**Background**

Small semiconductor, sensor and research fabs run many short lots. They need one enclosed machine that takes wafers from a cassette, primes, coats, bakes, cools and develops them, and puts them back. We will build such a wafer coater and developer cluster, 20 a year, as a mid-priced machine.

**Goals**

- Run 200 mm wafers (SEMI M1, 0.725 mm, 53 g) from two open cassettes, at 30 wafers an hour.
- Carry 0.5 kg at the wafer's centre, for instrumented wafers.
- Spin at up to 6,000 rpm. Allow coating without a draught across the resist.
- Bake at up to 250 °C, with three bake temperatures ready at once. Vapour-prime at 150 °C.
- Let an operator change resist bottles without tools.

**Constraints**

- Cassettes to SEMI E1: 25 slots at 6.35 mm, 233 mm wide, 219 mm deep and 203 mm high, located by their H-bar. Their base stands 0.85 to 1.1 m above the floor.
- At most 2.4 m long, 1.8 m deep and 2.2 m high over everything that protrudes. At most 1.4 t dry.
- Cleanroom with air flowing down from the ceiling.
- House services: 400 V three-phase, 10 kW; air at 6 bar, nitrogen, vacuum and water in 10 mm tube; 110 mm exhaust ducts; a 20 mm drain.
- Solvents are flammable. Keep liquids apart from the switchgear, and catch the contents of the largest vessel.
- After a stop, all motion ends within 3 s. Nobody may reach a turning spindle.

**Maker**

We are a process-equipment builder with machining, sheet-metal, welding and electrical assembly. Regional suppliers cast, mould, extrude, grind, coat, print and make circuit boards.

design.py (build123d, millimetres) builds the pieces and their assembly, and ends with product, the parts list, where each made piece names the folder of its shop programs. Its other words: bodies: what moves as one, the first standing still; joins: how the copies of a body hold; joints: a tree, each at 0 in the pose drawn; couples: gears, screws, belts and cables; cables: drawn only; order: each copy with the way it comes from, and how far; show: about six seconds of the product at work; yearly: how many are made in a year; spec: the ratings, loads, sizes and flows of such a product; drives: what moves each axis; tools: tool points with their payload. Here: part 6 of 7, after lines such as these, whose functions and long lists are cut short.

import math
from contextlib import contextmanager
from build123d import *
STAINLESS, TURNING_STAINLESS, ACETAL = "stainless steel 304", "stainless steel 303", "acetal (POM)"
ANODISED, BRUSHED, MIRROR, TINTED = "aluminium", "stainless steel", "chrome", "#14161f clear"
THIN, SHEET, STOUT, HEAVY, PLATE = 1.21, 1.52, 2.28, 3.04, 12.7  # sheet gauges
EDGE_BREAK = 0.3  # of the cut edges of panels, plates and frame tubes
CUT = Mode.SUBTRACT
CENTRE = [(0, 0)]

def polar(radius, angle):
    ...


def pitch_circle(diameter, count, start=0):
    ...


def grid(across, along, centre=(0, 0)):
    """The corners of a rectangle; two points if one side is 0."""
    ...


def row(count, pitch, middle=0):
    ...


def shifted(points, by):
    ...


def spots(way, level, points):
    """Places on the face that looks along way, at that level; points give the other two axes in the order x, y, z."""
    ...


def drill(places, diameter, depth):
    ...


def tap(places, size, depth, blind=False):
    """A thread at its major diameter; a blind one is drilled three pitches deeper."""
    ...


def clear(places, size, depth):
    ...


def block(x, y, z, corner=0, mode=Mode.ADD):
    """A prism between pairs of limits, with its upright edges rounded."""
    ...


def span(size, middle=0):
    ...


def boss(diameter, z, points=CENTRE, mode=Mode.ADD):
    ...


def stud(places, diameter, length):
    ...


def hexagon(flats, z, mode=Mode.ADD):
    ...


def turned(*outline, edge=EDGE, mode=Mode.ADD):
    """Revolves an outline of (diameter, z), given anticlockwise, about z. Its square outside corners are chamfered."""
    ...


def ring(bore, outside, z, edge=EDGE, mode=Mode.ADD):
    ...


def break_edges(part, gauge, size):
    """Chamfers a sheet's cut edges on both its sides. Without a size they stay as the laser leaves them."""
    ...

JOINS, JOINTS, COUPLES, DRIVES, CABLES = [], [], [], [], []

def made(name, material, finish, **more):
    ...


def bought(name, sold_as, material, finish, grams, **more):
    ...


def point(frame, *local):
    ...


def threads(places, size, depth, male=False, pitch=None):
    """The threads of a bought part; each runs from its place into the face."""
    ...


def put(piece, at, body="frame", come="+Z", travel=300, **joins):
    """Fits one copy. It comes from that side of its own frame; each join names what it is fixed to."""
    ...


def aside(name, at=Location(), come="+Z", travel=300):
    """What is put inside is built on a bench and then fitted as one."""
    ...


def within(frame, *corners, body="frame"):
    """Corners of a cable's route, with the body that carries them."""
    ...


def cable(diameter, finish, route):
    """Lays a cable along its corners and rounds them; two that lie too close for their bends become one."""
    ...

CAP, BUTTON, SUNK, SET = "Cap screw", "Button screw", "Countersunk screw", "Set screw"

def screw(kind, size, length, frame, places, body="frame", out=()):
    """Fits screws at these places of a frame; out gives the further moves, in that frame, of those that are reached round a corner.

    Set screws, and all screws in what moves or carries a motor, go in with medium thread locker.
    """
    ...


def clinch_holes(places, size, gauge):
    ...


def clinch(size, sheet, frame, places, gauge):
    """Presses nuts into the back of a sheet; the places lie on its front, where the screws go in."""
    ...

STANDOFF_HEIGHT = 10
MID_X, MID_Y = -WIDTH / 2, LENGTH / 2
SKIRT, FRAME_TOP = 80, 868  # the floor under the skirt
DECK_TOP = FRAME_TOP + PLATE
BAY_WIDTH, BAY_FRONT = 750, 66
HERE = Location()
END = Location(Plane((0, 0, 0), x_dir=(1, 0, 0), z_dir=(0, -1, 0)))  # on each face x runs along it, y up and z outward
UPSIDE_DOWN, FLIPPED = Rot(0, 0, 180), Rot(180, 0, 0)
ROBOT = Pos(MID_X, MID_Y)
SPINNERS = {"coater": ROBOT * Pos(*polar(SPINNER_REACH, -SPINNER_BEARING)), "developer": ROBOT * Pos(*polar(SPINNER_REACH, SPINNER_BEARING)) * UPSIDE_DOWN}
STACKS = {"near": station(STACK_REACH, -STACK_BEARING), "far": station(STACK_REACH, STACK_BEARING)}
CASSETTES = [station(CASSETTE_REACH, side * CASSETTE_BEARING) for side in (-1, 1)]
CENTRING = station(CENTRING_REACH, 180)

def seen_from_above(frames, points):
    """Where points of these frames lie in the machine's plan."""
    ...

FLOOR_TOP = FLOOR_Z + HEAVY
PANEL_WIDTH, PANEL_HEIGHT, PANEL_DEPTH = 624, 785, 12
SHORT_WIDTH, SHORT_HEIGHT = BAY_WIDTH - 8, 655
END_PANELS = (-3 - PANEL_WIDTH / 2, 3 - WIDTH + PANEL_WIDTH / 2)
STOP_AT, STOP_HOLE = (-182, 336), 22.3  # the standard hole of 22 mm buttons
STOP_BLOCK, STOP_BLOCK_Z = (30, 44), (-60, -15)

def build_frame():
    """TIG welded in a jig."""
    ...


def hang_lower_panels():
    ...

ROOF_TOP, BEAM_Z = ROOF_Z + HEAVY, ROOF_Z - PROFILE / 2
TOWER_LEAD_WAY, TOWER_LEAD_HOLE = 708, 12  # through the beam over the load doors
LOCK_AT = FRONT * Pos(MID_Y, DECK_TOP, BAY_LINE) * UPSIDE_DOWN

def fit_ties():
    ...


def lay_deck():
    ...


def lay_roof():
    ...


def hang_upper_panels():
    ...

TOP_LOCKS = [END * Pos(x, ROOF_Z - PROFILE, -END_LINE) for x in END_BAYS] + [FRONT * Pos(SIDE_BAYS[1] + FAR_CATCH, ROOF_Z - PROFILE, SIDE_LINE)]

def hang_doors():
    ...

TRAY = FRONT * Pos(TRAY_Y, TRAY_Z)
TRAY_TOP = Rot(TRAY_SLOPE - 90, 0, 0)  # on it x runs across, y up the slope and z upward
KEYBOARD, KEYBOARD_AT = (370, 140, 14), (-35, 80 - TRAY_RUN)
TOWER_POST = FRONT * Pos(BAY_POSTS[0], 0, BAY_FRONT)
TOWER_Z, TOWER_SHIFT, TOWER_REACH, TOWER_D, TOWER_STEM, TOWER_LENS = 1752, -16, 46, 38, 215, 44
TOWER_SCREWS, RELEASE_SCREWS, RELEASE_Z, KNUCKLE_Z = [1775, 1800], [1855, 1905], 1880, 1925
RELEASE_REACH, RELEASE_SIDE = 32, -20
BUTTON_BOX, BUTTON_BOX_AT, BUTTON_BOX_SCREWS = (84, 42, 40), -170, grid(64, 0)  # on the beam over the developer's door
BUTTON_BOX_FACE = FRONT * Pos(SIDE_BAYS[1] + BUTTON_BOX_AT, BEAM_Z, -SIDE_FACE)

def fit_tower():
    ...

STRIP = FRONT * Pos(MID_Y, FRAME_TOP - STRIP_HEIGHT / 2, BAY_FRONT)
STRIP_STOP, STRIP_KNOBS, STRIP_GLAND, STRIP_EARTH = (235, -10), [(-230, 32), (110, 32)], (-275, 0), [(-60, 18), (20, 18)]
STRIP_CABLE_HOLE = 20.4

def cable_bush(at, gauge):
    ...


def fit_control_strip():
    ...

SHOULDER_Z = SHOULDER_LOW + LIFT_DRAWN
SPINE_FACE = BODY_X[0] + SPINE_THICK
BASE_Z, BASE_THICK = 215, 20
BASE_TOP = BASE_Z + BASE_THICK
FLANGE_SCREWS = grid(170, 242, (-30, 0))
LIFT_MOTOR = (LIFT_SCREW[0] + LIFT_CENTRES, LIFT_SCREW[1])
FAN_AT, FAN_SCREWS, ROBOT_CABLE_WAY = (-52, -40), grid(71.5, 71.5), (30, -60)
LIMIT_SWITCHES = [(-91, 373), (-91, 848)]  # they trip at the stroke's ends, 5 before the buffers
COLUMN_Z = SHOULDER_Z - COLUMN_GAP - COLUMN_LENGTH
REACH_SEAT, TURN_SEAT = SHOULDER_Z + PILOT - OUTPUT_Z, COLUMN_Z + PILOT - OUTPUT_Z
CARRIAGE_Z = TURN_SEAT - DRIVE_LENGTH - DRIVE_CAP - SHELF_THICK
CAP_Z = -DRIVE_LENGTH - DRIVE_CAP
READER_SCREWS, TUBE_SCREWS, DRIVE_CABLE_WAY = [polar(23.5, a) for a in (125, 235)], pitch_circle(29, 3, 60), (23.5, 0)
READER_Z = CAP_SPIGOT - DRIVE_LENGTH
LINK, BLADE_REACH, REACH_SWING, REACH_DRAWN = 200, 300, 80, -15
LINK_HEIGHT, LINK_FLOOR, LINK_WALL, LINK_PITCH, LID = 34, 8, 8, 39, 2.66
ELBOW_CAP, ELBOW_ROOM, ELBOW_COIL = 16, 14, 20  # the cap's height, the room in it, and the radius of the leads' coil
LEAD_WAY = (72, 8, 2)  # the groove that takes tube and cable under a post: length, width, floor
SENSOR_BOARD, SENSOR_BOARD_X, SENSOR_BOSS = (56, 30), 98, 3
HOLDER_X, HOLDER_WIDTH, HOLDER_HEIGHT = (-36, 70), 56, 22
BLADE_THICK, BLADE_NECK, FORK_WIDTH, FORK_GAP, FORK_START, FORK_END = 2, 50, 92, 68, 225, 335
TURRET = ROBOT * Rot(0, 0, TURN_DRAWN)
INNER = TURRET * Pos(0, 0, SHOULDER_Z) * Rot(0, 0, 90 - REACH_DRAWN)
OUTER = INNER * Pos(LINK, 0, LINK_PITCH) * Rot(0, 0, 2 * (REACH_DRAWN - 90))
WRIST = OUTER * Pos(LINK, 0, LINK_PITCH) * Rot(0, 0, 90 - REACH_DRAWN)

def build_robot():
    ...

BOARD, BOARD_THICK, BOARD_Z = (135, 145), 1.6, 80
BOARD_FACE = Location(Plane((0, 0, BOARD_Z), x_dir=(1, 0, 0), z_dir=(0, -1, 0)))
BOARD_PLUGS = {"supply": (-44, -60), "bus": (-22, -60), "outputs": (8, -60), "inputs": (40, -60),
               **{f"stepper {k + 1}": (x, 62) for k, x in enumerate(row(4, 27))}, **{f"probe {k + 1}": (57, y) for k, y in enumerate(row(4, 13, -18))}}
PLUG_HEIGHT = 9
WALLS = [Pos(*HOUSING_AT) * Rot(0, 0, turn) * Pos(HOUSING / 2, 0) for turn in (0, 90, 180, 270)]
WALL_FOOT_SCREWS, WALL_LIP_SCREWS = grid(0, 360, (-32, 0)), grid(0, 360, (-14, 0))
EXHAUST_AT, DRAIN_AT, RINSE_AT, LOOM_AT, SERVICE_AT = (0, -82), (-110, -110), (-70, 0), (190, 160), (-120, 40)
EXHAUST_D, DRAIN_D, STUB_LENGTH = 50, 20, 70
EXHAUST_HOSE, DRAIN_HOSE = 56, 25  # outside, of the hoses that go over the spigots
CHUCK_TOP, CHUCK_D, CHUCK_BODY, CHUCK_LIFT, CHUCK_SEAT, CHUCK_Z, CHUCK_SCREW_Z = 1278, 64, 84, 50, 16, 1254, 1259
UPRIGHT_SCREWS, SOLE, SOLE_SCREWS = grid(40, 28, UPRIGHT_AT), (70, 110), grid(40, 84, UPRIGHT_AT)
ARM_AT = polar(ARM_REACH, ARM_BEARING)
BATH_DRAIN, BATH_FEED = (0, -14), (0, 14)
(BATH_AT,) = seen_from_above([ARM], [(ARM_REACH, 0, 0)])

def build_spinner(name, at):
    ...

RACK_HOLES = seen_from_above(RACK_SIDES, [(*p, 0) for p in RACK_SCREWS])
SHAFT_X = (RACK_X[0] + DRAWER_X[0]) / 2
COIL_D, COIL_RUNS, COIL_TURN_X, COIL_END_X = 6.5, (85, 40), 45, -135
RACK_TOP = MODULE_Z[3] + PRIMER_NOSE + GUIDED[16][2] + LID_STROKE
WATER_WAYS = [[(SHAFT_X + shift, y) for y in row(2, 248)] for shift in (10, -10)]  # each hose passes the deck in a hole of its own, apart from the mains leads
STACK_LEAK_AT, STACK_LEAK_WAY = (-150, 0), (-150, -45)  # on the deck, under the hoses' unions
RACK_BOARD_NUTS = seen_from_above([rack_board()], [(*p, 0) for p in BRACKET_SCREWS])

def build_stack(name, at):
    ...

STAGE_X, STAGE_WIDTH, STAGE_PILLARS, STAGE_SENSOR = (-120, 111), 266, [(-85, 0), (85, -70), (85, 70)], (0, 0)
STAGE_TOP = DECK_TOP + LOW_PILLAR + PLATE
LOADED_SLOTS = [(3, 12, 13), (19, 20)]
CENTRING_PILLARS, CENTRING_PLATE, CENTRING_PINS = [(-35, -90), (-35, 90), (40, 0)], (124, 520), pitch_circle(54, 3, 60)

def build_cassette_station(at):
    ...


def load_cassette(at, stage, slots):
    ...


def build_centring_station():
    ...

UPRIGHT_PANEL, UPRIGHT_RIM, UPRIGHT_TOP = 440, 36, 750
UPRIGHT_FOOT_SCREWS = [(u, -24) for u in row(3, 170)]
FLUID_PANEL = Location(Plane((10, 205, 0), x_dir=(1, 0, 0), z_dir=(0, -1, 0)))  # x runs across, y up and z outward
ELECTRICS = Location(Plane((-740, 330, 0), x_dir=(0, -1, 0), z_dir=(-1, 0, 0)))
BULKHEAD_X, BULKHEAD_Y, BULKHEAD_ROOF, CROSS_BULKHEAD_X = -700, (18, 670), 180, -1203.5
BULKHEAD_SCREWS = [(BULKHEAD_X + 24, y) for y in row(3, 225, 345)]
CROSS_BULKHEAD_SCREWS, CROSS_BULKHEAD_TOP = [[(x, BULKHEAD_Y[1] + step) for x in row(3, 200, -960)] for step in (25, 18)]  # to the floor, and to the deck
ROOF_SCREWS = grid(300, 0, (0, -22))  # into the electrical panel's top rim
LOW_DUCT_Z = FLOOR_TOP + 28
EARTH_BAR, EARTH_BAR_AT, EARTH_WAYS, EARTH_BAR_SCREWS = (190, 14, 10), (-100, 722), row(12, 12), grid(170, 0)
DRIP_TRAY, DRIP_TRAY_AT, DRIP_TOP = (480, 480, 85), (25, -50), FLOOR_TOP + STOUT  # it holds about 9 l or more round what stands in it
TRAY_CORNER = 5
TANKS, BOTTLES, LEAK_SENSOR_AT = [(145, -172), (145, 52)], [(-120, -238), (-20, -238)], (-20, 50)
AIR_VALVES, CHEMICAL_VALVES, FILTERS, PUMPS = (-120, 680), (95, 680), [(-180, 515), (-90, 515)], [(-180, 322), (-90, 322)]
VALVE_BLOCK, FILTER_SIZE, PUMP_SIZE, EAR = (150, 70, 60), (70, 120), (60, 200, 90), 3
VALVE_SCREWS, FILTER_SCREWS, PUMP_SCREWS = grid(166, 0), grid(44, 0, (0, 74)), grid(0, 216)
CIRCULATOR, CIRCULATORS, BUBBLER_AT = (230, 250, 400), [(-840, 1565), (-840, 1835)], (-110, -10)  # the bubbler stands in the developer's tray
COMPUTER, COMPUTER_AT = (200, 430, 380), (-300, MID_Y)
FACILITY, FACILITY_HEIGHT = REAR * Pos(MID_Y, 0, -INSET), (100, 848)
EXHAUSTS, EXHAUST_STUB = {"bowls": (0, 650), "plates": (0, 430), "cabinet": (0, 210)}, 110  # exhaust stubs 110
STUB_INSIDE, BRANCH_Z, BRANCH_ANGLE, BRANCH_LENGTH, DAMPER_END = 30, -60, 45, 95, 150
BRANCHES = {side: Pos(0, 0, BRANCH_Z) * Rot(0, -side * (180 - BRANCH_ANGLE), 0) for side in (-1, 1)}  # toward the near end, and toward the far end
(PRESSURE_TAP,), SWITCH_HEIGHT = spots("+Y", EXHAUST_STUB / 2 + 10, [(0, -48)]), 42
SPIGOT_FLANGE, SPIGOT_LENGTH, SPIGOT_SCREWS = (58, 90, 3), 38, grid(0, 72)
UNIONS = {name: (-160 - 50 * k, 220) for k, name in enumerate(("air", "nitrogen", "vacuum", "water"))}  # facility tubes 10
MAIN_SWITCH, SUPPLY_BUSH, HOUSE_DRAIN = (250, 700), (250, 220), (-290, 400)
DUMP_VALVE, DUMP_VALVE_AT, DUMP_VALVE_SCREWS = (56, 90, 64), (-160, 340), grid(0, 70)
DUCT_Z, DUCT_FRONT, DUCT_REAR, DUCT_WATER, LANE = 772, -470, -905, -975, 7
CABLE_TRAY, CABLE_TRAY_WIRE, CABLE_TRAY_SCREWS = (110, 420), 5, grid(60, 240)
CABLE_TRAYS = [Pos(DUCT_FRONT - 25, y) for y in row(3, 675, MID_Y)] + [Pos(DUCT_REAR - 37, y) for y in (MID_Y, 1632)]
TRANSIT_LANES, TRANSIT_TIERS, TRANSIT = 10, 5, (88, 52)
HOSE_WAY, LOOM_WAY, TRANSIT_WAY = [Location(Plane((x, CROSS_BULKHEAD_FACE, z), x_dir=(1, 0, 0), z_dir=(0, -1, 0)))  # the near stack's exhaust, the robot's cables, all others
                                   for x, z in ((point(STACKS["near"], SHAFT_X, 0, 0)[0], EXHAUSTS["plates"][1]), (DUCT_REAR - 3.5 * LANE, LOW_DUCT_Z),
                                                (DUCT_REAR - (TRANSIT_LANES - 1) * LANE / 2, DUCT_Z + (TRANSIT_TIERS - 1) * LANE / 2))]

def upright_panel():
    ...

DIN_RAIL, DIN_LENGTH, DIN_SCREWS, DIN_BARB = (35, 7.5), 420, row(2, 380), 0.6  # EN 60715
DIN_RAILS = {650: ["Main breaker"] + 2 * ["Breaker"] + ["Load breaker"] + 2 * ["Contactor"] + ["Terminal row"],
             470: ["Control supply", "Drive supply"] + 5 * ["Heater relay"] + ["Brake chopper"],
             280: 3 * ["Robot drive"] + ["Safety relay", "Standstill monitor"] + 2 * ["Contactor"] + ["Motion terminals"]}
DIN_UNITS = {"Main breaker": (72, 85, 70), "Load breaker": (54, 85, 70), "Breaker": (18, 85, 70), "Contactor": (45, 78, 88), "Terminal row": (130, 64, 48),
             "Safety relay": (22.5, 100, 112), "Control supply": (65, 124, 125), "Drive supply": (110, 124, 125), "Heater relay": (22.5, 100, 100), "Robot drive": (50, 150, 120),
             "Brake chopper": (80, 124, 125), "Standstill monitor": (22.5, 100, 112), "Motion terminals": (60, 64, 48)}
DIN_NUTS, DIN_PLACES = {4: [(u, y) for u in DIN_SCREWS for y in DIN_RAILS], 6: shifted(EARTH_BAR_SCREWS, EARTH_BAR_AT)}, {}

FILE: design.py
@made("Electrical panel", STAINLESS, BRUSHED)
def make_electrical_panel():
    with BuildPart() as part:
        add(upright_panel())
        clear(spots("-Y", FLOOR_TOP, UPRIGHT_FOOT_SCREWS), 6, HEAVY)
        for size, points in DIN_NUTS.items():
            clinch_holes(spots("+Z", 0, points), size, HEAVY)
        clinch_holes(spots("+Y", UPRIGHT_TOP, ROOF_SCREWS), 4, HEAVY)
    return part.part

@bought("Earth bar", "earth bar with 12 lock-washered screw terminals, 16 mm2", "brass", "brass", 210)
def make_earth_bar():
    """Each protective conductor has a terminal of its own; the first is the supply's. Its two screws bond it to the bare panel."""
    length, width, height = EARTH_BAR
    with BuildPart() as part:
        block(span(length), span(width), (0, height))
        drill(spots("+Y", width / 2, [(u, height / 2) for u in EARTH_WAYS]), 5.5, width)
        stud(spots("+Z", height, [(u, 0) for u in EARTH_WAYS]), 8, 3)
        clear(spots("+Z", height, EARTH_BAR_SCREWS), 6, height)
    return part.part


@bought("Mounting rail", "top hat rail 35 x 7.5, 420 long", "steel", "zinc steel", 140)
def make_mounting_rail():
    width, height = DIN_RAIL
    with BuildPart() as part:
        block(span(DIN_LENGTH), span(width), (height - 1, height))
        block(span(DIN_LENGTH), span(27), (0, height))
        block(span(DIN_LENGTH), span(25), (1, height), mode=CUT)
        clear(spots("+Z", 1, [(u, 0) for u in DIN_SCREWS]), 4, 1)
    return part.part


def din_unit(name):
    """A housing with two clips that snap behind the rail's lips, and a shoulder for the terminals above and below."""
    (width, height, depth), (rail, top) = DIN_UNITS[name], DIN_RAIL
    block(span(width), span(height), (top - 3.5, depth - 16))
    block(span(width), span(height - 36), (depth - 16, depth))
    block(span(width), span(rail), (top - 1, top), mode=CUT)
    block(span(width), span(rail - 2 * DIN_BARB), (0, top), mode=CUT)
    for side in (-1, 1):
        for y, z in ((rail / 2 - 0.75, top), (rail / 2 + 2.25, 0)):
            block(span(width), span(1.5, side * y), (z, top + 14), mode=CUT)


@bought("Main breaker", "circuit breaker, 3 poles and neutral, C 16 A, 400 V, with 30 mA residual current trip", "PA6", "#e4e4e0 plastic", 480)
def make_main_breaker():
    with BuildPart() as part:
        din_unit("Main breaker")
    return part.part


@bought("Load breaker", "circuit breaker, 3 poles, C 10 A, 400 V", "PA6", "#e4e4e0 plastic", 350)
def make_load_breaker():
    with BuildPart() as part:
        din_unit("Load breaker")
    return part.part


@bought("Breaker", "circuit breaker, 1 pole, C 10 A, 230 V", "PA6", "#e4e4e0 plastic", 115)
def make_breaker():
    with BuildPart() as part:
        din_unit("Breaker")
    return part.part


@bought("Contactor", "contactor, 3 poles, 400 V 18 A, coil 24 V", "PA6", "dark grey plastic", 480)
def make_contactor():
    with BuildPart() as part:
        din_unit("Contactor")
    return part.part


@bought("Safety relay", "safety relay, two channels, with instant and 3 s delayed contacts, 24 V 3 W", "PA6", "yellow plastic", 210)
def make_safety_relay():
    with BuildPart() as part:
        din_unit("Safety relay")
    return part.part


@bought("Standstill monitor", "safety standstill monitor for two axes, with outputs for guard locks, 24 V 3 W", "PA6", "yellow plastic", 200)
def make_standstill_monitor():
    with BuildPart() as part:
        din_unit("Standstill monitor")
    return part.part


@bought("Brake chopper", "brake chopper for 48 V with resistor, 100 W, 3 kJ a stop", "aluminium", "#b9bcc0 paint", 1100)
def make_brake_chopper():
    with BuildPart() as part:
        din_unit("Brake chopper")
    return part.part


@bought("Motion terminals", "row of 10 two-tier fused terminals, 2.5 mm2", "PA6", "#d8782a plastic", 140)
def make_motion_terminals():
    with BuildPart() as part:
        din_unit("Motion terminals")
    return part.part


@bought("Terminal row", "row of 25 two-tier fused, plain and earth terminals, 2.5 mm2", "PA6", "grey plastic", 330)
def make_terminal_row():
    with BuildPart() as part:
        din_unit("Terminal row")
    return part.part


@bought("Control supply", "power supply 230 V to 24 V 20 A", "aluminium", "#b9bcc0 paint", 1200)
def make_control_supply():
    with BuildPart() as part:
        din_unit("Control supply")
    return part.part


@bought("Drive supply", "power supply 230 V to 48 V 20 A, 60 A peak", "aluminium", "#b9bcc0 paint", 2400)
def make_drive_supply():
    with BuildPart() as part:
        din_unit("Drive supply")
    return part.part


@bought("Heater relay", "solid state relay with heat sink, 230 V 15 A, input 24 V", "PA6", "black plastic", 260)
def make_heater_relay():
    with BuildPart() as part:
        din_unit("Heater relay")
    return part.part


@bought("Robot drive", "servo drive 48 V, 6 A, 18 A peak, with brake output and RS-485", "aluminium", "#30405c paint", 650)
def make_robot_drive():
    with BuildPart() as part:
        din_unit("Robot drive")
    return part.part


@made("Facility panel", STAINLESS, BRUSHED)
def make_facility_panel(edge=EDGE_BREAK):
    face = lambda points: spots("+Z", HEAVY, points)
    with BuildPart() as part:
        block(span(SHORT_WIDTH - 2), FACILITY_HEIGHT, (0, HEAVY), corner=3)
        break_edges(part, HEAVY, edge)
        drill(face(EXHAUSTS.values()), EXHAUST_STUB + 0.4, HEAVY)
        drill(face([*UNIONS.values(), SUPPLY_BUSH]), STRIP_CABLE_HOLE, HEAVY)
        drill(face([MAIN_SWITCH]), STOP_HOLE, HEAVY)
        drill(face([HOUSE_DRAIN]), DRAIN_D + 0.4, HEAVY)
        clear(face(shifted(DUMP_VALVE_SCREWS, DUMP_VALVE_AT)), 5, HEAVY)
    return part.part


@made("Exhaust stub", STAINLESS, BRUSHED)
def make_exhaust_stub():
    with BuildPart() as part:
        ring(EXHAUST_STUB - 4, EXHAUST_STUB, (-STUB_INSIDE, 50), edge=0)
    return part.part


@bought("Duct branch", "Y branch 110 to 2 x 50, with sealing clamp band and pressure tap M10", STAINLESS, BRUSHED, 620, threads=threads([PRESSURE_TAP], 10, 12))
def make_duct_branch():
    with BuildPart() as part:
        boss(EXHAUST_STUB + 3, (BRANCH_Z - 25, -4))
        boss(EXHAUST_STUB + 6, (-22, -8))  # band
        stud(BRANCHES.values(), EXHAUST_D, BRANCH_LENGTH)
        stud([PRESSURE_TAP * Pos(0, 0, -14)], 18, 14)
        boss(EXHAUST_STUB, (BRANCH_Z - 23.5, -4), mode=CUT)
        drill([at * Pos(0, 0, BRANCH_LENGTH) for at in BRANCHES.values()], EXHAUST_D - 3, BRANCH_LENGTH)
        tap([PRESSURE_TAP], 10, 16)
    return part.part


@bought("Damper", "butterfly damper 50 with locking lever, sealing clamp band and hose spigot", STAINLESS, BRUSHED, 190)
def make_damper():
    bore, body, start, shoulder = EXHAUST_D - 3, EXHAUST_D + 4, BRANCH_LENGTH - 25, DAMPER_END - 25
    pivot = BRANCH_LENGTH + 21
    with BuildPart() as part:
        turned((EXHAUST_D, start), (body, start), (body, shoulder), (EXHAUST_D, shoulder), (EXHAUST_D, DAMPER_END), (bore, DAMPER_END), (bore, BRANCH_LENGTH), (EXHAUST_D, BRANCH_LENGTH), edge=0)
        stud(spots("+Y", 1 - body / 2, [(0, pivot)]), 5, body + 8)
        stud(spots("+X", -0.5, [(0, pivot)]), bore - 1, 1)  # blade, open
        block(span(10), (body / 2 + 6, body / 2 + 9), (pivot - 38, pivot + 6))  # lever
    return part.part


@bought("Exhaust switch", "exhaust pressure switch, 50 to 500 Pa, M10 stem, 24 V", "PC", "grey plastic", 110, threads=threads(spots("+Z", 0, CENTRE), 10, 9, male=True))
def make_exhaust_switch():
    with BuildPart() as part:
        turned((0, 8), (56, 8), (56, SWITCH_HEIGHT), (0, SWITCH_HEIGHT), edge=2)
        hexagon(17, (0, 8))
        boss(10, (-9, 0))
        boss(4, (-9, 8), mode=CUT)
    return part.part


@bought("Deck spigot", "flanged hose spigot 50, with gasket", STAINLESS, BRUSHED, 130)
def make_deck_spigot():
    width, length, thick = SPIGOT_FLANGE
    with BuildPart() as part:
        block(span(width), span(length), (-thick, 0), corner=12)
        boss(EXHAUST_D, (-SPIGOT_LENGTH, 0))
        boss(EXHAUST_D - 3, (-SPIGOT_LENGTH, 0), mode=CUT)
        clear(spots("+Z", 0, SPIGOT_SCREWS), 5, thick)
    return part.part


@made("Drain stub", STAINLESS, BRUSHED)
def make_drain_stub():
    """The developer's waste falls through it to the house drain."""
    with BuildPart() as part:
        ring(DRAIN_D - 3, DRAIN_D, (-35, 40), edge=0)
    return part.part


@bought("Dump valve", "two-channel safety exhaust valve with silencer, open to exhaust without power, 24 V 2 W", "aluminium", "#3f5f9a paint", 700,
        threads=threads(spots("+Z", 0, DUMP_VALVE_SCREWS), 5, 10))
def make_dump_valve():
    width, height, depth = DUMP_VALVE
    with BuildPart() as part:
        block(span(width), span(height), (-depth, 0), corner=4)
        stud(spots("+Y", height / 2, [(0, -depth / 2)]), 24, 45)  # silencer
        tap(spots("+Z", 0, DUMP_VALVE_SCREWS), 5, 10)
    return part.part


@bought("Bulkhead union", "bulkhead union M20 x 1.5, for 10 mm tube", STAINLESS, BRUSHED, 70, threads=threads(spots("+Z", 0, CENTRE), 20, 14, True, 1.5))
def make_bulkhead_union():
    with BuildPart() as part:
        hexagon(24, (0, 8))
        turned((0, -22), (17, -22), (17, -14), (20, -14), (20, 8), (17, 8), (17, 18), (0, 18), edge=0)
        boss(10, (-22, 18), mode=CUT)
    return part.part


@bought("Main switch", "load switch, 3 poles, 400 V 25 A, single hole mounting 22", "PA6", "dark grey plastic", 160, threads=threads(spots("-Z", 0, CENTRE), 22, 14, True, 1.5))
def make_main_switch():
    with BuildPart() as part:
        block(span(50), span(62), (-60, 0), corner=3)
        boss(22, (0, 14))
    return part.part


@bought("Switch handle", "padlockable handle 64 for a load switch", "PA6", "red plastic", 55, threads=threads(spots("-Z", 0, CENTRE), 22, 12, False, 1.5))
def make_switch_handle():
    with BuildPart() as part:
        turned((22, 0), (64, 0), (64, 14), (52, 20), (0, 20), (0, 12), (22, 12), edge=0)
        block(span(12), span(50), (20, 36), corner=5)
    return part.part


def stand_panel(at):
    screw(BUTTON, 6, 10, at, spots("+Y", FLOOR_TOP + HEAVY, UPRIGHT_FOOT_SCREWS), out=[(0, 0, -80), (0, 900, 0)])


def fit_fluid_bay(name, at):
    panel = at * FLUID_PANEL
    units = [("Air valves", AIR_VALVES, VALVE_SCREWS), ("Chemical valves", CHEMICAL_VALVES, VALVE_SCREWS)] + [("Capsule filter", p, FILTER_SCREWS) for p in FILTERS]
    with aside(f"{name} drip tray", travel=900):
        tray = put("Drip tray", at * Pos(*DRIP_TRAY_AT, FLOOR_TOP) * FLIPPED, rests="Floor-1")
        for x, y in grid(DRIP_TRAY[0] - TRAY_CORNER, DRIP_TRAY[1] - TRAY_CORNER, DRIP_TRAY_AT):
            put("Tray corner", at * Pos(x, y, FLOOR_TOP), weld=tray)
    vessels = [("Resist bottle", p) for p in BOTTLES] + [("Canister", DRAIN_AT)] if name == "coater" else [("Bubbler", BUBBLER_AT)]
    for piece, centre in [("Solvent tank", p) for p in TANKS] + vessels + [("Leak sensor", LEAK_SENSOR_AT)]:
        put(piece, at * Pos(*centre, DRIP_TOP), travel=900, rests=tray)
    with aside(f"{name} fluid panel", travel=900):
        sheet = put("Fluid panel", panel)
        for piece, centre, screws in units + [("Resist pump", p, PUMP_SCREWS) for p in PUMPS if name == "coater"]:
            clinch(4, sheet, panel * Pos(*centre), spots("+Z", 0, screws), HEAVY)
            put(piece, panel * Pos(*centre))
            screw(BUTTON, 4, 8, panel * Pos(*centre), spots("+Z", EAR, screws))
    stand_panel(panel)


def fit_electrics():
    with aside("electrics", travel=900):
        sheet = put("Electrical panel", ELECTRICS)
        for size, points in DIN_NUTS.items():
            clinch(size, sheet, ELECTRICS, spots("+Z", 0, points), HEAVY)
        clinch(4, sheet, ELECTRICS, spots("+Y", UPRIGHT_TOP, ROOF_SCREWS), HEAVY)
        put("Earth bar", ELECTRICS * Pos(*EARTH_BAR_AT))
        screw(CAP, 6, 20, ELECTRICS * Pos(*EARTH_BAR_AT), spots("+Z", EARTH_BAR[2], EARTH_BAR_SCREWS))
        for y, units in DIN_RAILS.items():
            rail, left = put("Mounting rail", ELECTRICS * Pos(0, y)), 5 - DIN_LENGTH / 2
            screw(BUTTON, 4, 8, ELECTRICS, spots("+Z", 1, [(u, y) for u in DIN_SCREWS]))
            for piece in units:
                width, _, depth = DIN_UNITS[piece]
                DIN_PLACES[put(piece, ELECTRICS * Pos(left + width / 2, y), snap=rail)] = (left + width / 2, y, depth)
                left += width + 2
    stand_panel(ELECTRICS)
    put("Bulkhead", HERE, come=[(0, 0, 5), (0, 676, 0), (0, 0, 900)])
    screw(BUTTON, 6, 10, HERE, spots("+Z", FLOOR_TOP + STOUT, BULKHEAD_SCREWS))
    screw(BUTTON, 4, 8, ELECTRICS, spots("+Y", UPRIGHT_TOP + STOUT, ROOF_SCREWS))
    with aside("cross bulkhead", come=[(0, 0, 5), (0, 35, 0), (20, 0, 0), (0, 0, 900)]):
        cross = put("Cross bulkhead", HERE)
        clinch(4, cross, HERE, spots("+Z", FRAME_TOP, CROSS_BULKHEAD_TOP), STOUT)
        for piece, at in (("Hose grommet", HOSE_WAY), ("Loom grommet", LOOM_WAY), ("Cable transit", TRANSIT_WAY)):
            put(piece, at, travel=30, snap=cross)
    screw(BUTTON, 6, 10, HERE, spots("+Z", FLOOR_TOP + STOUT, CROSS_BULKHEAD_SCREWS), out=[(0, 40, 0), (0, 0, 900)])


def fit_services():
    for number, (name, centre) in enumerate(EXHAUSTS.items(), 1):
        at = FACILITY * Pos(*centre)
        with aside(f"{name} exhaust", at, [(0, 0, -260), (0, 1000, 0)]):
            branch = put("Duct branch", at, clamp=f"Exhaust stub-{number}")
            for arm in BRANCHES.values():
                put("Damper", at * arm, travel=200, clamp=branch)
            put("Exhaust switch", at * PRESSURE_TAP, travel=20)
    for name, (x, y) in UNIONS.items():
        put("Bulkhead union", FACILITY * Pos(x, y, HEAVY))
        put("Bush nut", FACILITY * Pos(x, y), come="-Z")
    cable_bush(FACILITY * Pos(*SUPPLY_BUSH, HEAVY), HEAVY)
    put("Main switch", FACILITY * Pos(*MAIN_SWITCH), come="-Z")
    put("Switch handle", FACILITY * Pos(*MAIN_SWITCH, HEAVY))
    put("Dump valve", FACILITY * Pos(*DUMP_VALVE_AT), come="-Z")
    screw(BUTTON, 5, 12, FACILITY * Pos(*DUMP_VALVE_AT), spots("+Z", HEAVY, DUMP_VALVE_SCREWS))
    for piece, centre in [("Computer", COMPUTER_AT)] + [("Circulator", p) for p in CIRCULATORS]:
        put(piece, Pos(*centre, FLOOR_TOP), travel=900, rests="Floor-1")


# What passes through the deck, and what is screwed to it
DOOR_LEAD_WAYS, LOAD_LEAD_WAY, CENTRING_WAY = [(-720, 95), (-300, 700), (-300, 1340)], (-110, MID_Y), (-100, 0)
SHAFT_WAYS = [(SHAFT_X, y) for y in row(2, 2 * COIL_RUNS[0])]
DECK_SPIGOTS = [at * Pos(SHAFT_X, 0, FRAME_TOP) for at in STACKS.values()]


def on_deck(frames, points):
    return seen_from_above(frames, [(*p, 0) for p in points])


DECK_WAYS = [(on_deck(SPINNERS.values(), [EXHAUST_AT]), EXHAUST_HOSE + 4), (on_deck(DECK_SPIGOTS, CENTRE), EXHAUST_D - 3),
             (on_deck([STACKS["far"]], [*WATER_WAYS[0], *WATER_WAYS[1], STACK_LEAK_WAY]), 10),
             (on_deck(SPINNERS.values(), shifted([BATH_DRAIN], BATH_AT)), 16),
             (on_deck(SPINNERS.values(), [LOOM_AT, SERVICE_AT]) + on_deck(STACKS.values(), SHAFT_WAYS), 46),
             (on_deck(SPINNERS.values(), [DRAIN_AT, ARM_AT]) + on_deck([CENTRING], [CENTRING_WAY]) + DOOR_LEAD_WAYS + [LOAD_LEAD_WAY], 30)]
DECK_THREADS = {5: on_deck([at * wall for at in SPINNERS.values() for wall in WALLS], WALL_FOOT_SCREWS) + on_deck(STACKS.values(), RACK_HOLES)
                + on_deck(CABLE_TRAYS, CABLE_TRAY_SCREWS) + on_deck(DECK_SPIGOTS, SPIGOT_SCREWS),
                6: on_deck(SPINNERS.values(), SOLE_SCREWS),
                8: on_deck([ROBOT], FLANGE_SCREWS) + on_deck(CASSETTES, STAGE_PILLARS) + on_deck([CENTRING], CENTRING_PILLARS)}
# The cable holes above the switchgear are sealed
DECK_ENTRIES = [("Rack entry", at) for at in on_deck([STACKS["near"]], SHAFT_WAYS)] + [("Door lead entry", DOOR_LEAD_WAYS[0])]

# ======================================================================================================================
# Order of assembly
# ======================================================================================================================

build_frame()
hang_lower_panels()
fit_services()
fit_electrics()
for spinner, frame in SPINNERS.items():
    fit_fluid_bay(spinner, frame)
lay_deck()
fit_control_strip()
build_robot()
for spinner, frame in SPINNERS.items():
    build_spinner(spinner, frame)
for stack, frame in STACKS.items():
    build_stack(stack, frame)
build_centring_station()
for frame, loaded in zip(CASSETTES, LOADED_SLOTS):
    load_cassette(frame, build_cassette_station(frame), loaded)
put("Wafer", WRIST * Pos(BLADE_REACH, 0, HOLDER_HEIGHT + BLADE_THICK), "hand", rests="Blade-1")
put("Wafer", SPINNERS["developer"] * Pos(0, 0, CHUCK_TOP), "developer spindle", rests="Chuck-2")
hang_doors()
lay_roof()
hang_upper_panels()
fit_ties()
fit_tower()


# ======================================================================================================================
# Cables, tubes and hoses. An "end" is the list of corners from a terminal to the trays under the deck.
# ======================================================================================================================

POWER, SIGNAL, EARTH, AIR, CHEMICAL, HOSE = "black rubber", "grey plastic", "green plastic", "blue plastic", "white plastic", "#a8aab0 plastic"
HOT_LEAD, HOT_EARTH = "PTFE", "green PTFE"  # on nickel-plated wire, good for 260 C
TERMINALS = iter([(u, v) for v in (9, -9) for u in row(20, 6.2)])
MOTION_TERMINALS, EARTH_TERMINALS = iter(row(9, 6.2)), iter(EARTH_WAYS)
TRANSIT_PLACES = iter([(DUCT_REAR - LANE * k, DUCT_Z + LANE * tier) for k in range(TRANSIT_LANES) for tier in range(TRANSIT_TIERS)])


def ducted(diameter, finish, first, second, level=None, water=False):
    """Joins two ends along a tray, which passes the robot in front or behind; cooling water keeps to the rear tray's far edge.

    What leaves the switchgear's compartment passes the transit, and what goes to the coater's side crosses over behind the bulkheads.
    """
    lane, ends = len(CABLES), [first, second]
    z, tips = level or DUCT_Z + LANE * (lane // 8 % 5), [corners[-1][1] for corners in ends]
    front, rear, crossing = DUCT_FRONT - LANE * (lane % 8), DUCT_REAR - LANE * (lane % 8), BULKHEAD_Y[1] + 55 + LANE * (lane % 8)
    beside = [at.X for at in tips if abs(at.Y - MID_Y) < 125] or [min(at.X for at in tips)]
    x = DUCT_WATER - 9 * (lane % 2) if water else front if beside[0] > MID_X and not level else rear
    shut_in = [not level and at.X < BULKHEAD_X and at.Y < BULKHEAD_Y[1] for at in tips]
    if sum(shut_in) == 1:
        way, z = next(TRANSIT_PLACES)
    runs = [[(at.X, at.Y)] for at in tips]
    for run, at, inside in zip(runs, tips, shut_in):
        if inside and not all(shut_in):
            run += [(way, BULKHEAD_Y[1] - 60), (way, crossing)]
        elif x == rear and not level and at.X > BULKHEAD_X and at.Y < crossing:
            run += [(front, at.Y), (front, crossing)]
    (_, start), (_, end) = runs[0][-1], runs[1][-1]
    jog = [(x, start), (x, end)] if abs(start - end) > (60 if sum(shut_in) == 1 else 250) else []
    cable(diameter, finish, first + within(HERE, *[(*corner, z) for corner in runs[0] + jog + runs[1][::-1]]) + second[::-1])


def terminal(unit, across=0, up=0):
    """An end on the front of a unit of the electrical panel."""
    u, y, depth = DIN_PLACES[unit]
    return within(ELECTRICS, (u + across, y + up, depth), (u + across, y + up, 165 + LANE * (len(CABLES) % 8)))


def free_terminal():
    return terminal("Terminal row-1", *next(TERMINALS))


def motion_terminal():
    """An end on the 24 V that a stop button or an open door cuts."""
    return terminal("Motion terminals-1", next(MOTION_TERMINALS), -9)


def earth_terminal():
    """An end on the next free terminal of the earth bar."""
    u, (_, width, height) = next(EARTH_TERMINALS), EARTH_BAR
    return within(ELECTRICS * Pos(*EARTH_BAR_AT), (u, -width / 2, height / 2), (u, -width / 2 - 12, height + 14), (u, -width / 2 - 12, 170))


def damper_hose(stub, side, x):
    """The last run of an exhaust hose: from where its branch's line passes x, to that branch's damper."""
    arm = FACILITY * Pos(*EXHAUSTS[stub]) * BRANCHES[side]
    return within(arm, (0, 0, (x - arm.position.X) / math.cos(math.radians(BRANCH_ANGLE))), (0, 0, DAMPER_END))


def round_the_robot(stub, side, x):
    """A hose's way from a fluid bay, along x, and past the robot's side to its damper."""
    last = damper_hose(stub, side, -964)
    _, y, z = last[0][1]
    return within(HERE, (x, MID_Y + side * 560, z), (x, y, z)) + last


def dump_port(u, v):
    return within(FACILITY * Pos(*DUMP_VALVE_AT), (u, v, -DUMP_VALVE[2]), (u, v, -DUMP_VALVE[2] - 45))


def plug(board, name, out):
    return within(board * BOARD_FACE, *[(*BOARD_PLUGS[name], STANDOFF_HEIGHT + BOARD_THICK + z) for z in (PLUG_HEIGHT, out)])


def valve_port(spinner, block_at, port, below=False):
    (u, y), way = block_at, -1 if below else 1
    return within(SPINNERS[spinner] * FLUID_PANEL, *[(u + row(20, 7)[port], y + way * (VALVE_BLOCK[1] / 2 + rise), 20) for rise in (0, 35 if below else 10)])


def dip_tube(frame, centre, top, side=0):
    return within(frame * Pos(*centre), (12 * side, 0, top), (12 * side, 0, top + 50))


def helix(centre, radius, z, turns, start=0):
    """Four corners a turn; rounded, they make a coil."""
    return [(*shifted([polar(radius * math.sqrt(2), start + 90 * k)], centre)[0], z[0] + (z[1] - z[0]) * k / (4 * turns)) for k in range(4 * turns + 1)]


def wire_panel():
    inlet, switch = FACILITY * Pos(*SUPPLY_BUSH), FACILITY * Pos(*MAIN_SWITCH)
    cable(14, POWER, within(inlet, (0, 0, 60), (0, 0, -140)) + within(switch, (0, -15, -140), (0, -15, -60)))
    ducted(10, POWER, within(switch, (0, 15, -60), (0, 15, -160)), terminal("Main breaker-1", up=12))
    links = [("Main breaker-1", breaker) for breaker in ("Breaker-1", "Breaker-2", "Load breaker-1")]
    links += [("Breaker-1", "Control supply-1"), ("Breaker-2", "Terminal row-1"), ("Load breaker-1", "Contactor-1")]
    links += [("Contactor-1", "Contactor-2"), ("Contactor-2", "Drive supply-1"), ("Safety relay-1", "Contactor-1"), ("Safety relay-1", "Contactor-2")]
    links += [("Control supply-1", "Terminal row-1"), ("Terminal row-1", "Safety relay-1")] + [("Contactor-2", f"Heater relay-{k}") for k in range(1, 6)]
    links += [(source, f"Robot drive-{k}") for source in ("Drive supply-1", "Terminal row-1") for k in (1, 2, 3)]
    links += [("Control supply-1", "Contactor-3"), ("Contactor-3", "Contactor-4"), ("Contactor-4", "Motion terminals-1"), ("Drive supply-1", "Brake chopper-1")]
    links += [("Safety relay-1", load) for load in ("Contactor-3", "Contactor-4", "Standstill monitor-1", "Robot drive-1", "Robot drive-2", "Robot drive-3")]
    for source, load in links:
        cable(4, POWER, terminal(source, up=-12) + terminal(load, up=12)[::-1])
    ducted(6, EARTH, within(switch, (16, 0, -60), (16, 0, -150)), earth_terminal())
    cable(4, EARTH, earth_terminal() + free_terminal()[::-1])
    for at in STACKS.values():
        (x, y), top = RACK_BOARD_NUTS[0], RACK_TOP + HEAVY + STOUT + 2.2
        up_shaft = within(at, (x, y, top), (x, y, top + 9), (x, y + 45, top + 9), (SHAFT_X, y + 45, top + 30), (SHAFT_X, 53, top + 30), (SHAFT_X, 53, 1050), (SHAFT_X + 2, 95, 1000))
        ducted(2.5, EARTH, up_shaft + within(at, (SHAFT_X + 2, 95, FRAME_TOP - 20)), earth_terminal())
    for first, second in ((1, 2), (2, 3), (4, 5)):
        cable(3, SIGNAL, terminal(f"Heater relay-{first}", up=25) + terminal(f"Heater relay-{second}", up=25)[::-1])
    ducted(4, EARTH, earth_terminal(), within(STRIP * Pos(*STRIP_EARTH[0]), (0, 0, -8), (0, 0, -50), (0, -45, -50), (0, -45, -200)))
    cable(2.5, EARTH, within(STRIP, *[(*STRIP_EARTH[k], z) for k, z in ((0, -8), (0, -24), (1, -24), (1, -8))]))
    stops = [END * Pos(x + STOP_AT[0], SKIRT + PANEL_HEIGHT / 2 + STOP_AT[1]) for x in END_PANELS] + [STRIP * Pos(*STRIP_STOP)]
    for k, at in enumerate(stops):
        ducted(5, SIGNAL, within(at, (0, 0, STOP_BLOCK_Z[0]), (0, 0, -170), (0, -5, -260)), terminal("Safety relay-1", up=8 * k))
    ducted(4, SIGNAL, dump_port(0, 30), motion_terminal())
    for k, centre in enumerate(EXHAUSTS.values()):
        x, y, z = point(Pos(*centre) * PRESSURE_TAP, 0, 0, SWITCH_HEIGHT - 15)
        ducted(4, SIGNAL, within(FACILITY, (x + 28, y, z), (x + 72 + 6 * k, y, z)), terminal("Contactor-3", 12 * (k - 1), 18))
    computer = Pos(*COMPUTER_AT, FLOOR_TOP + COMPUTER[2])
    ducted(7, POWER, dip_tube(computer, (0, 150), 0), free_terminal())
    ducted(6, SIGNAL, dip_tube(computer, (0, 180), 0), free_terminal())
    for centre in CIRCULATORS:
        ducted(7, POWER, dip_tube(Pos(0, 90), centre, FLOOR_TOP + CIRCULATOR[2]), free_terminal())


def wire_console():
    through_bush = lambda u, v: within(STRIP * Pos(*STRIP_GLAND), (u, v, 62), (u, v, -160), (u, v, -260))
    computer = lambda y: dip_tube(Pos(*COMPUTER_AT), (0, y), FLOOR_TOP + COMPUTER[2])
    cable(18, POWER, within(HERE, (78, 470, 1530), (45, 580, 1500), (25, 600, 1320), (28, 626, 1150), (28, 626, 1000)))  # sleeve
    for side, far in ((-1, computer(-160)), (1, free_terminal())):
        hanging = within(HERE, (28, 626 + 4 * side, 1000), (35, 615 + 6 * side, 930), (88, 640 + 14 * side, 780), (105, 735, 700 + 6 * side), (128, 795, 735))
        ducted(6.5, POWER, hanging + through_bush(3.6 * side, -1), far)
    cable(5, POWER, within(HERE, *[(64, 345 + y, 1494 + 0.75 * z) for y, z in pitch_circle(240, 32, 180)[:17]]))  # the monitor's leads hang in a loop
    strap = [(0, 0, 30), (0, 0, 48), (-150, -60, 60), (-215, -190, 40), (-190, -330, 25), (-90, -400, 25), (-60, -330, 25), (-170, -290, 32)]
    cable(3, EARTH, within(STRIP * Pos(*STRIP_EARTH[0]), *strap))  # wrist strap lead
    cord = within(TRAY * TRAY_TOP * Pos(*KEYBOARD_AT), (120, KEYBOARD[1] / 2, 8), (120, KEYBOARD[1] / 2 + 25, 8), (205, KEYBOARD[1] / 2 + 15, 8), (290, 20, 14)) + within(HERE, (243, 622, 1015), (238, 622, 960))
    cord += within(HERE, *[(x + (z - 935) / 14, y, z) for x, y, z in helix((230, 615), 10.6, (935, 575), 26, 45)], (232, 615, 510), (130, 670, 500), (110, 675, 640), (120, 715, 760))
    ducted(3.2, "#d9d5bc plastic", cord + through_bush(0, 4.8), computer(-190))
    through_beam = lambda side: within(HERE, *[(x, TOWER_LEAD_WAY + 2.5 * side, z) for x, z in ((BAY_FRONT + 18, BEAM_Z - 45), (BAY_FRONT + 18, BEAM_Z), (-300, BEAM_Z), (-300, FRAME_TOP - 20))])
    tower = within(TOWER_POST * Pos(TOWER_SHIFT, TOWER_Z, TOWER_REACH), (0, 0, 0), (0, 30, 0), (54, 60, -28))
    release = within(TOWER_POST * Pos(RELEASE_SIDE, RELEASE_Z, RELEASE_REACH), (28, 0, 0), (63, 0, 0))
    ducted(4, SIGNAL, tower + through_beam(-1), free_terminal())
    ducted(4, SIGNAL, release + through_beam(1)[1:], free_terminal())
    behind = lambda catch, u: within(catch, (u, -8, -9), (u, -8, -36))
    down = lambda centre, z: within(Pos(*centre), (0, 0, z), (0, 0, FRAME_TOP - 20))
    cable(4, POWER, behind(TOP_LOCKS[0], -50) + behind(TOP_LOCKS[1], 50)[::-1])
    ducted(4, POWER, behind(TOP_LOCKS[1], -50) + within(HERE, (-1086, 90, 1780), (-993, 90, 1686), (-880, 90, 1640)) + down(DOOR_LEAD_WAYS[0], 1620), terminal("Safety relay-1", up=-8))
    ducted(4, POWER, behind(TOP_LOCKS[2], -50) + down(DOOR_LEAD_WAYS[2], 1890), terminal("Safety relay-1", up=-16))
    ducted(4, POWER, behind(LOCK_AT, 35) + down(LOAD_LEAD_WAY, DECK_TOP + 12), terminal("Safety relay-1", up=-24))
    box_lead = within(BUTTON_BOX_FACE, (0, BUTTON_BOX[1] / 2, 15), (0, 44, 15), (0, 44, -30))
    ducted(4, SIGNAL, box_lead + down((DOOR_LEAD_WAYS[2][0] + 7, DOOR_LEAD_WAYS[2][1]), BEAM_Z + 44), terminal("Standstill monitor-1", up=-24))
    for k, at in enumerate(CASSETTES):
        sensor = within(at * Pos(*STAGE_SENSOR), (0, 0, STAGE_TOP - 34), (0, 0, DECK_TOP + 30))
        ducted(3, SIGNAL, sensor + down((LOAD_LEAD_WAY[0], LOAD_LEAD_WAY[1] + 14 * k - 7), DECK_TOP + 30), free_terminal())

def wire_robot():
    low, ways = LOW_DUCT_Z, iter(shifted(pitch_circle(24, 9), ROBOT_CABLE_WAY))

    def inlet(*corners):
        x, y = next(ways)
        return within(ROBOT, *corners, (x, y, BASE_TOP + 28), (x, y, BASE_Z))

    def to_carriage(k, x, y):
        """From the base in a coil that follows the lift, to a point under the turn drive."""
        coil_up = inlet(*helix((0, -30), 26 + 6 * k, (CARRIAGE_Z - 90, BASE_TOP + 70), 2, 135))
        return within(ROBOT, (x, y, TURN_SEAT + CAP_Z - 4), (x, y, CARRIAGE_Z - 50), body="carriage") + coil_up

    ducted(6, POWER, inlet((LIFT_MOTOR[0], LIFT_MOTOR[1] - 20, 295), (LIFT_MOTOR[0], 0, 295)), terminal("Robot drive-1", up=-20), low)
    ducted(5, SIGNAL, inlet((LIFT_MOTOR[0], LIFT_MOTOR[1] - 28, 329), (LIFT_MOTOR[0] + 12, -10, 329), (LIFT_MOTOR[0] + 12, -50, 310)), terminal("Robot drive-1", up=-35), low)
    for y, z in LIMIT_SWITCHES:
        down_spine = [(SPINE_FACE + 2, *at) for at in ((y, z - 16), (y, z - 30), (y + 11, z - 55), (y + 11, BASE_TOP + 40))]
        ducted(3, SIGNAL, inlet(*down_spine), terminal("Robot drive-1", z / 50, -50), low)
    ducted(3, POWER, within(ROBOT * Pos(*FAN_AT), (0, -40, BASE_Z - 18), (0, -75, BASE_Z - 18)), free_terminal(), low)
    into_cap = lambda frame, seat_z, body: within(frame, (*DRIVE_CABLE_WAY, seat_z + READER_Z + 2), (*DRIVE_CABLE_WAY, seat_z + CAP_Z - 40), body=body)
    ducted(6, POWER, into_cap(ROBOT, TURN_SEAT, "carriage")[:1] + to_carriage(0, *DRIVE_CABLE_WAY), terminal("Robot drive-2", up=-20), low)
    up_tube = lambda x, y: within(ROBOT, (x, y, COLUMN_Z + 60), body="carriage")
    ducted(6, POWER, into_cap(TURRET, REACH_SEAT, "column") + up_tube(2.9, 0) + to_carriage(1, 2.9, 0), terminal("Robot drive-3", up=-20), low)
    for side, finish, source in ((1, AIR, valve_port("coater", AIR_VALVES, 0)), (-1, SIGNAL, free_terminal())):
        y, over, under = side * 1.6, LINK_HEIGHT - 1.6, LEAD_WAY[2] + 1.6
        to_post = [(LINK - 54, y, under), (LINK + 1.8, y, under), (LINK + 1.8, y, 20)]
        inward = within(INNER, (SENSOR_BOARD_X - 16, 4 * y, 19), (50, y, over), (-4, y, over), (-4, y, REACH_SEAT + CAP_Z - 40 - SHOULDER_Z), body="inner link")
        inward += up_tube(-3, 2 * side) + to_carriage(2.5 + side / 2, -3, 2 * side)
        if finish == AIR:
            inward += within(ROBOT, (ROBOT_CABLE_WAY[0] + 10, ROBOT_CABLE_WAY[1], low), (140, -160, low))
        ducted(3, finish, inward, source, None if finish == AIR else low)
        at_board = [(SENSOR_BOARD_X - 16, 4 * y, 19), (SENSOR_BOARD_X, 4 * y, 19)] if finish == AIR else [(SENSOR_BOARD_X + 12, y, 20)]
        top, turns = LINK_HEIGHT + LID + ELBOW_ROOM - 4, 8 if side > 0 else 6  # quarter turns of the coil under the elbow's cap
        wound = [(-y, 0, 5), (-y, 0, top), (-y, side * ELBOW_COIL, top)]
        wound += [(*polar(side * ELBOW_COIL * math.sqrt(2), 45 - 90 * k), top - 2.4 * (k + 1)) for k in range(turns)]
        wound.append((30, ELBOW_COIL, wound[-1][2]))
        cable(3, finish, within(INNER, *at_board, (SENSOR_BOARD_X + 26, y, 20), *to_post, body="inner link")
              + within(OUTER, *wound, (110, y, over), *to_post, body="outer link")
              + within(WRIST, (side * 1.9, 0, 0), (side * 1.9, 0, 9), (side * 4, 0, 17), (side * 4, 0, HOLDER_HEIGHT), body="hand"))
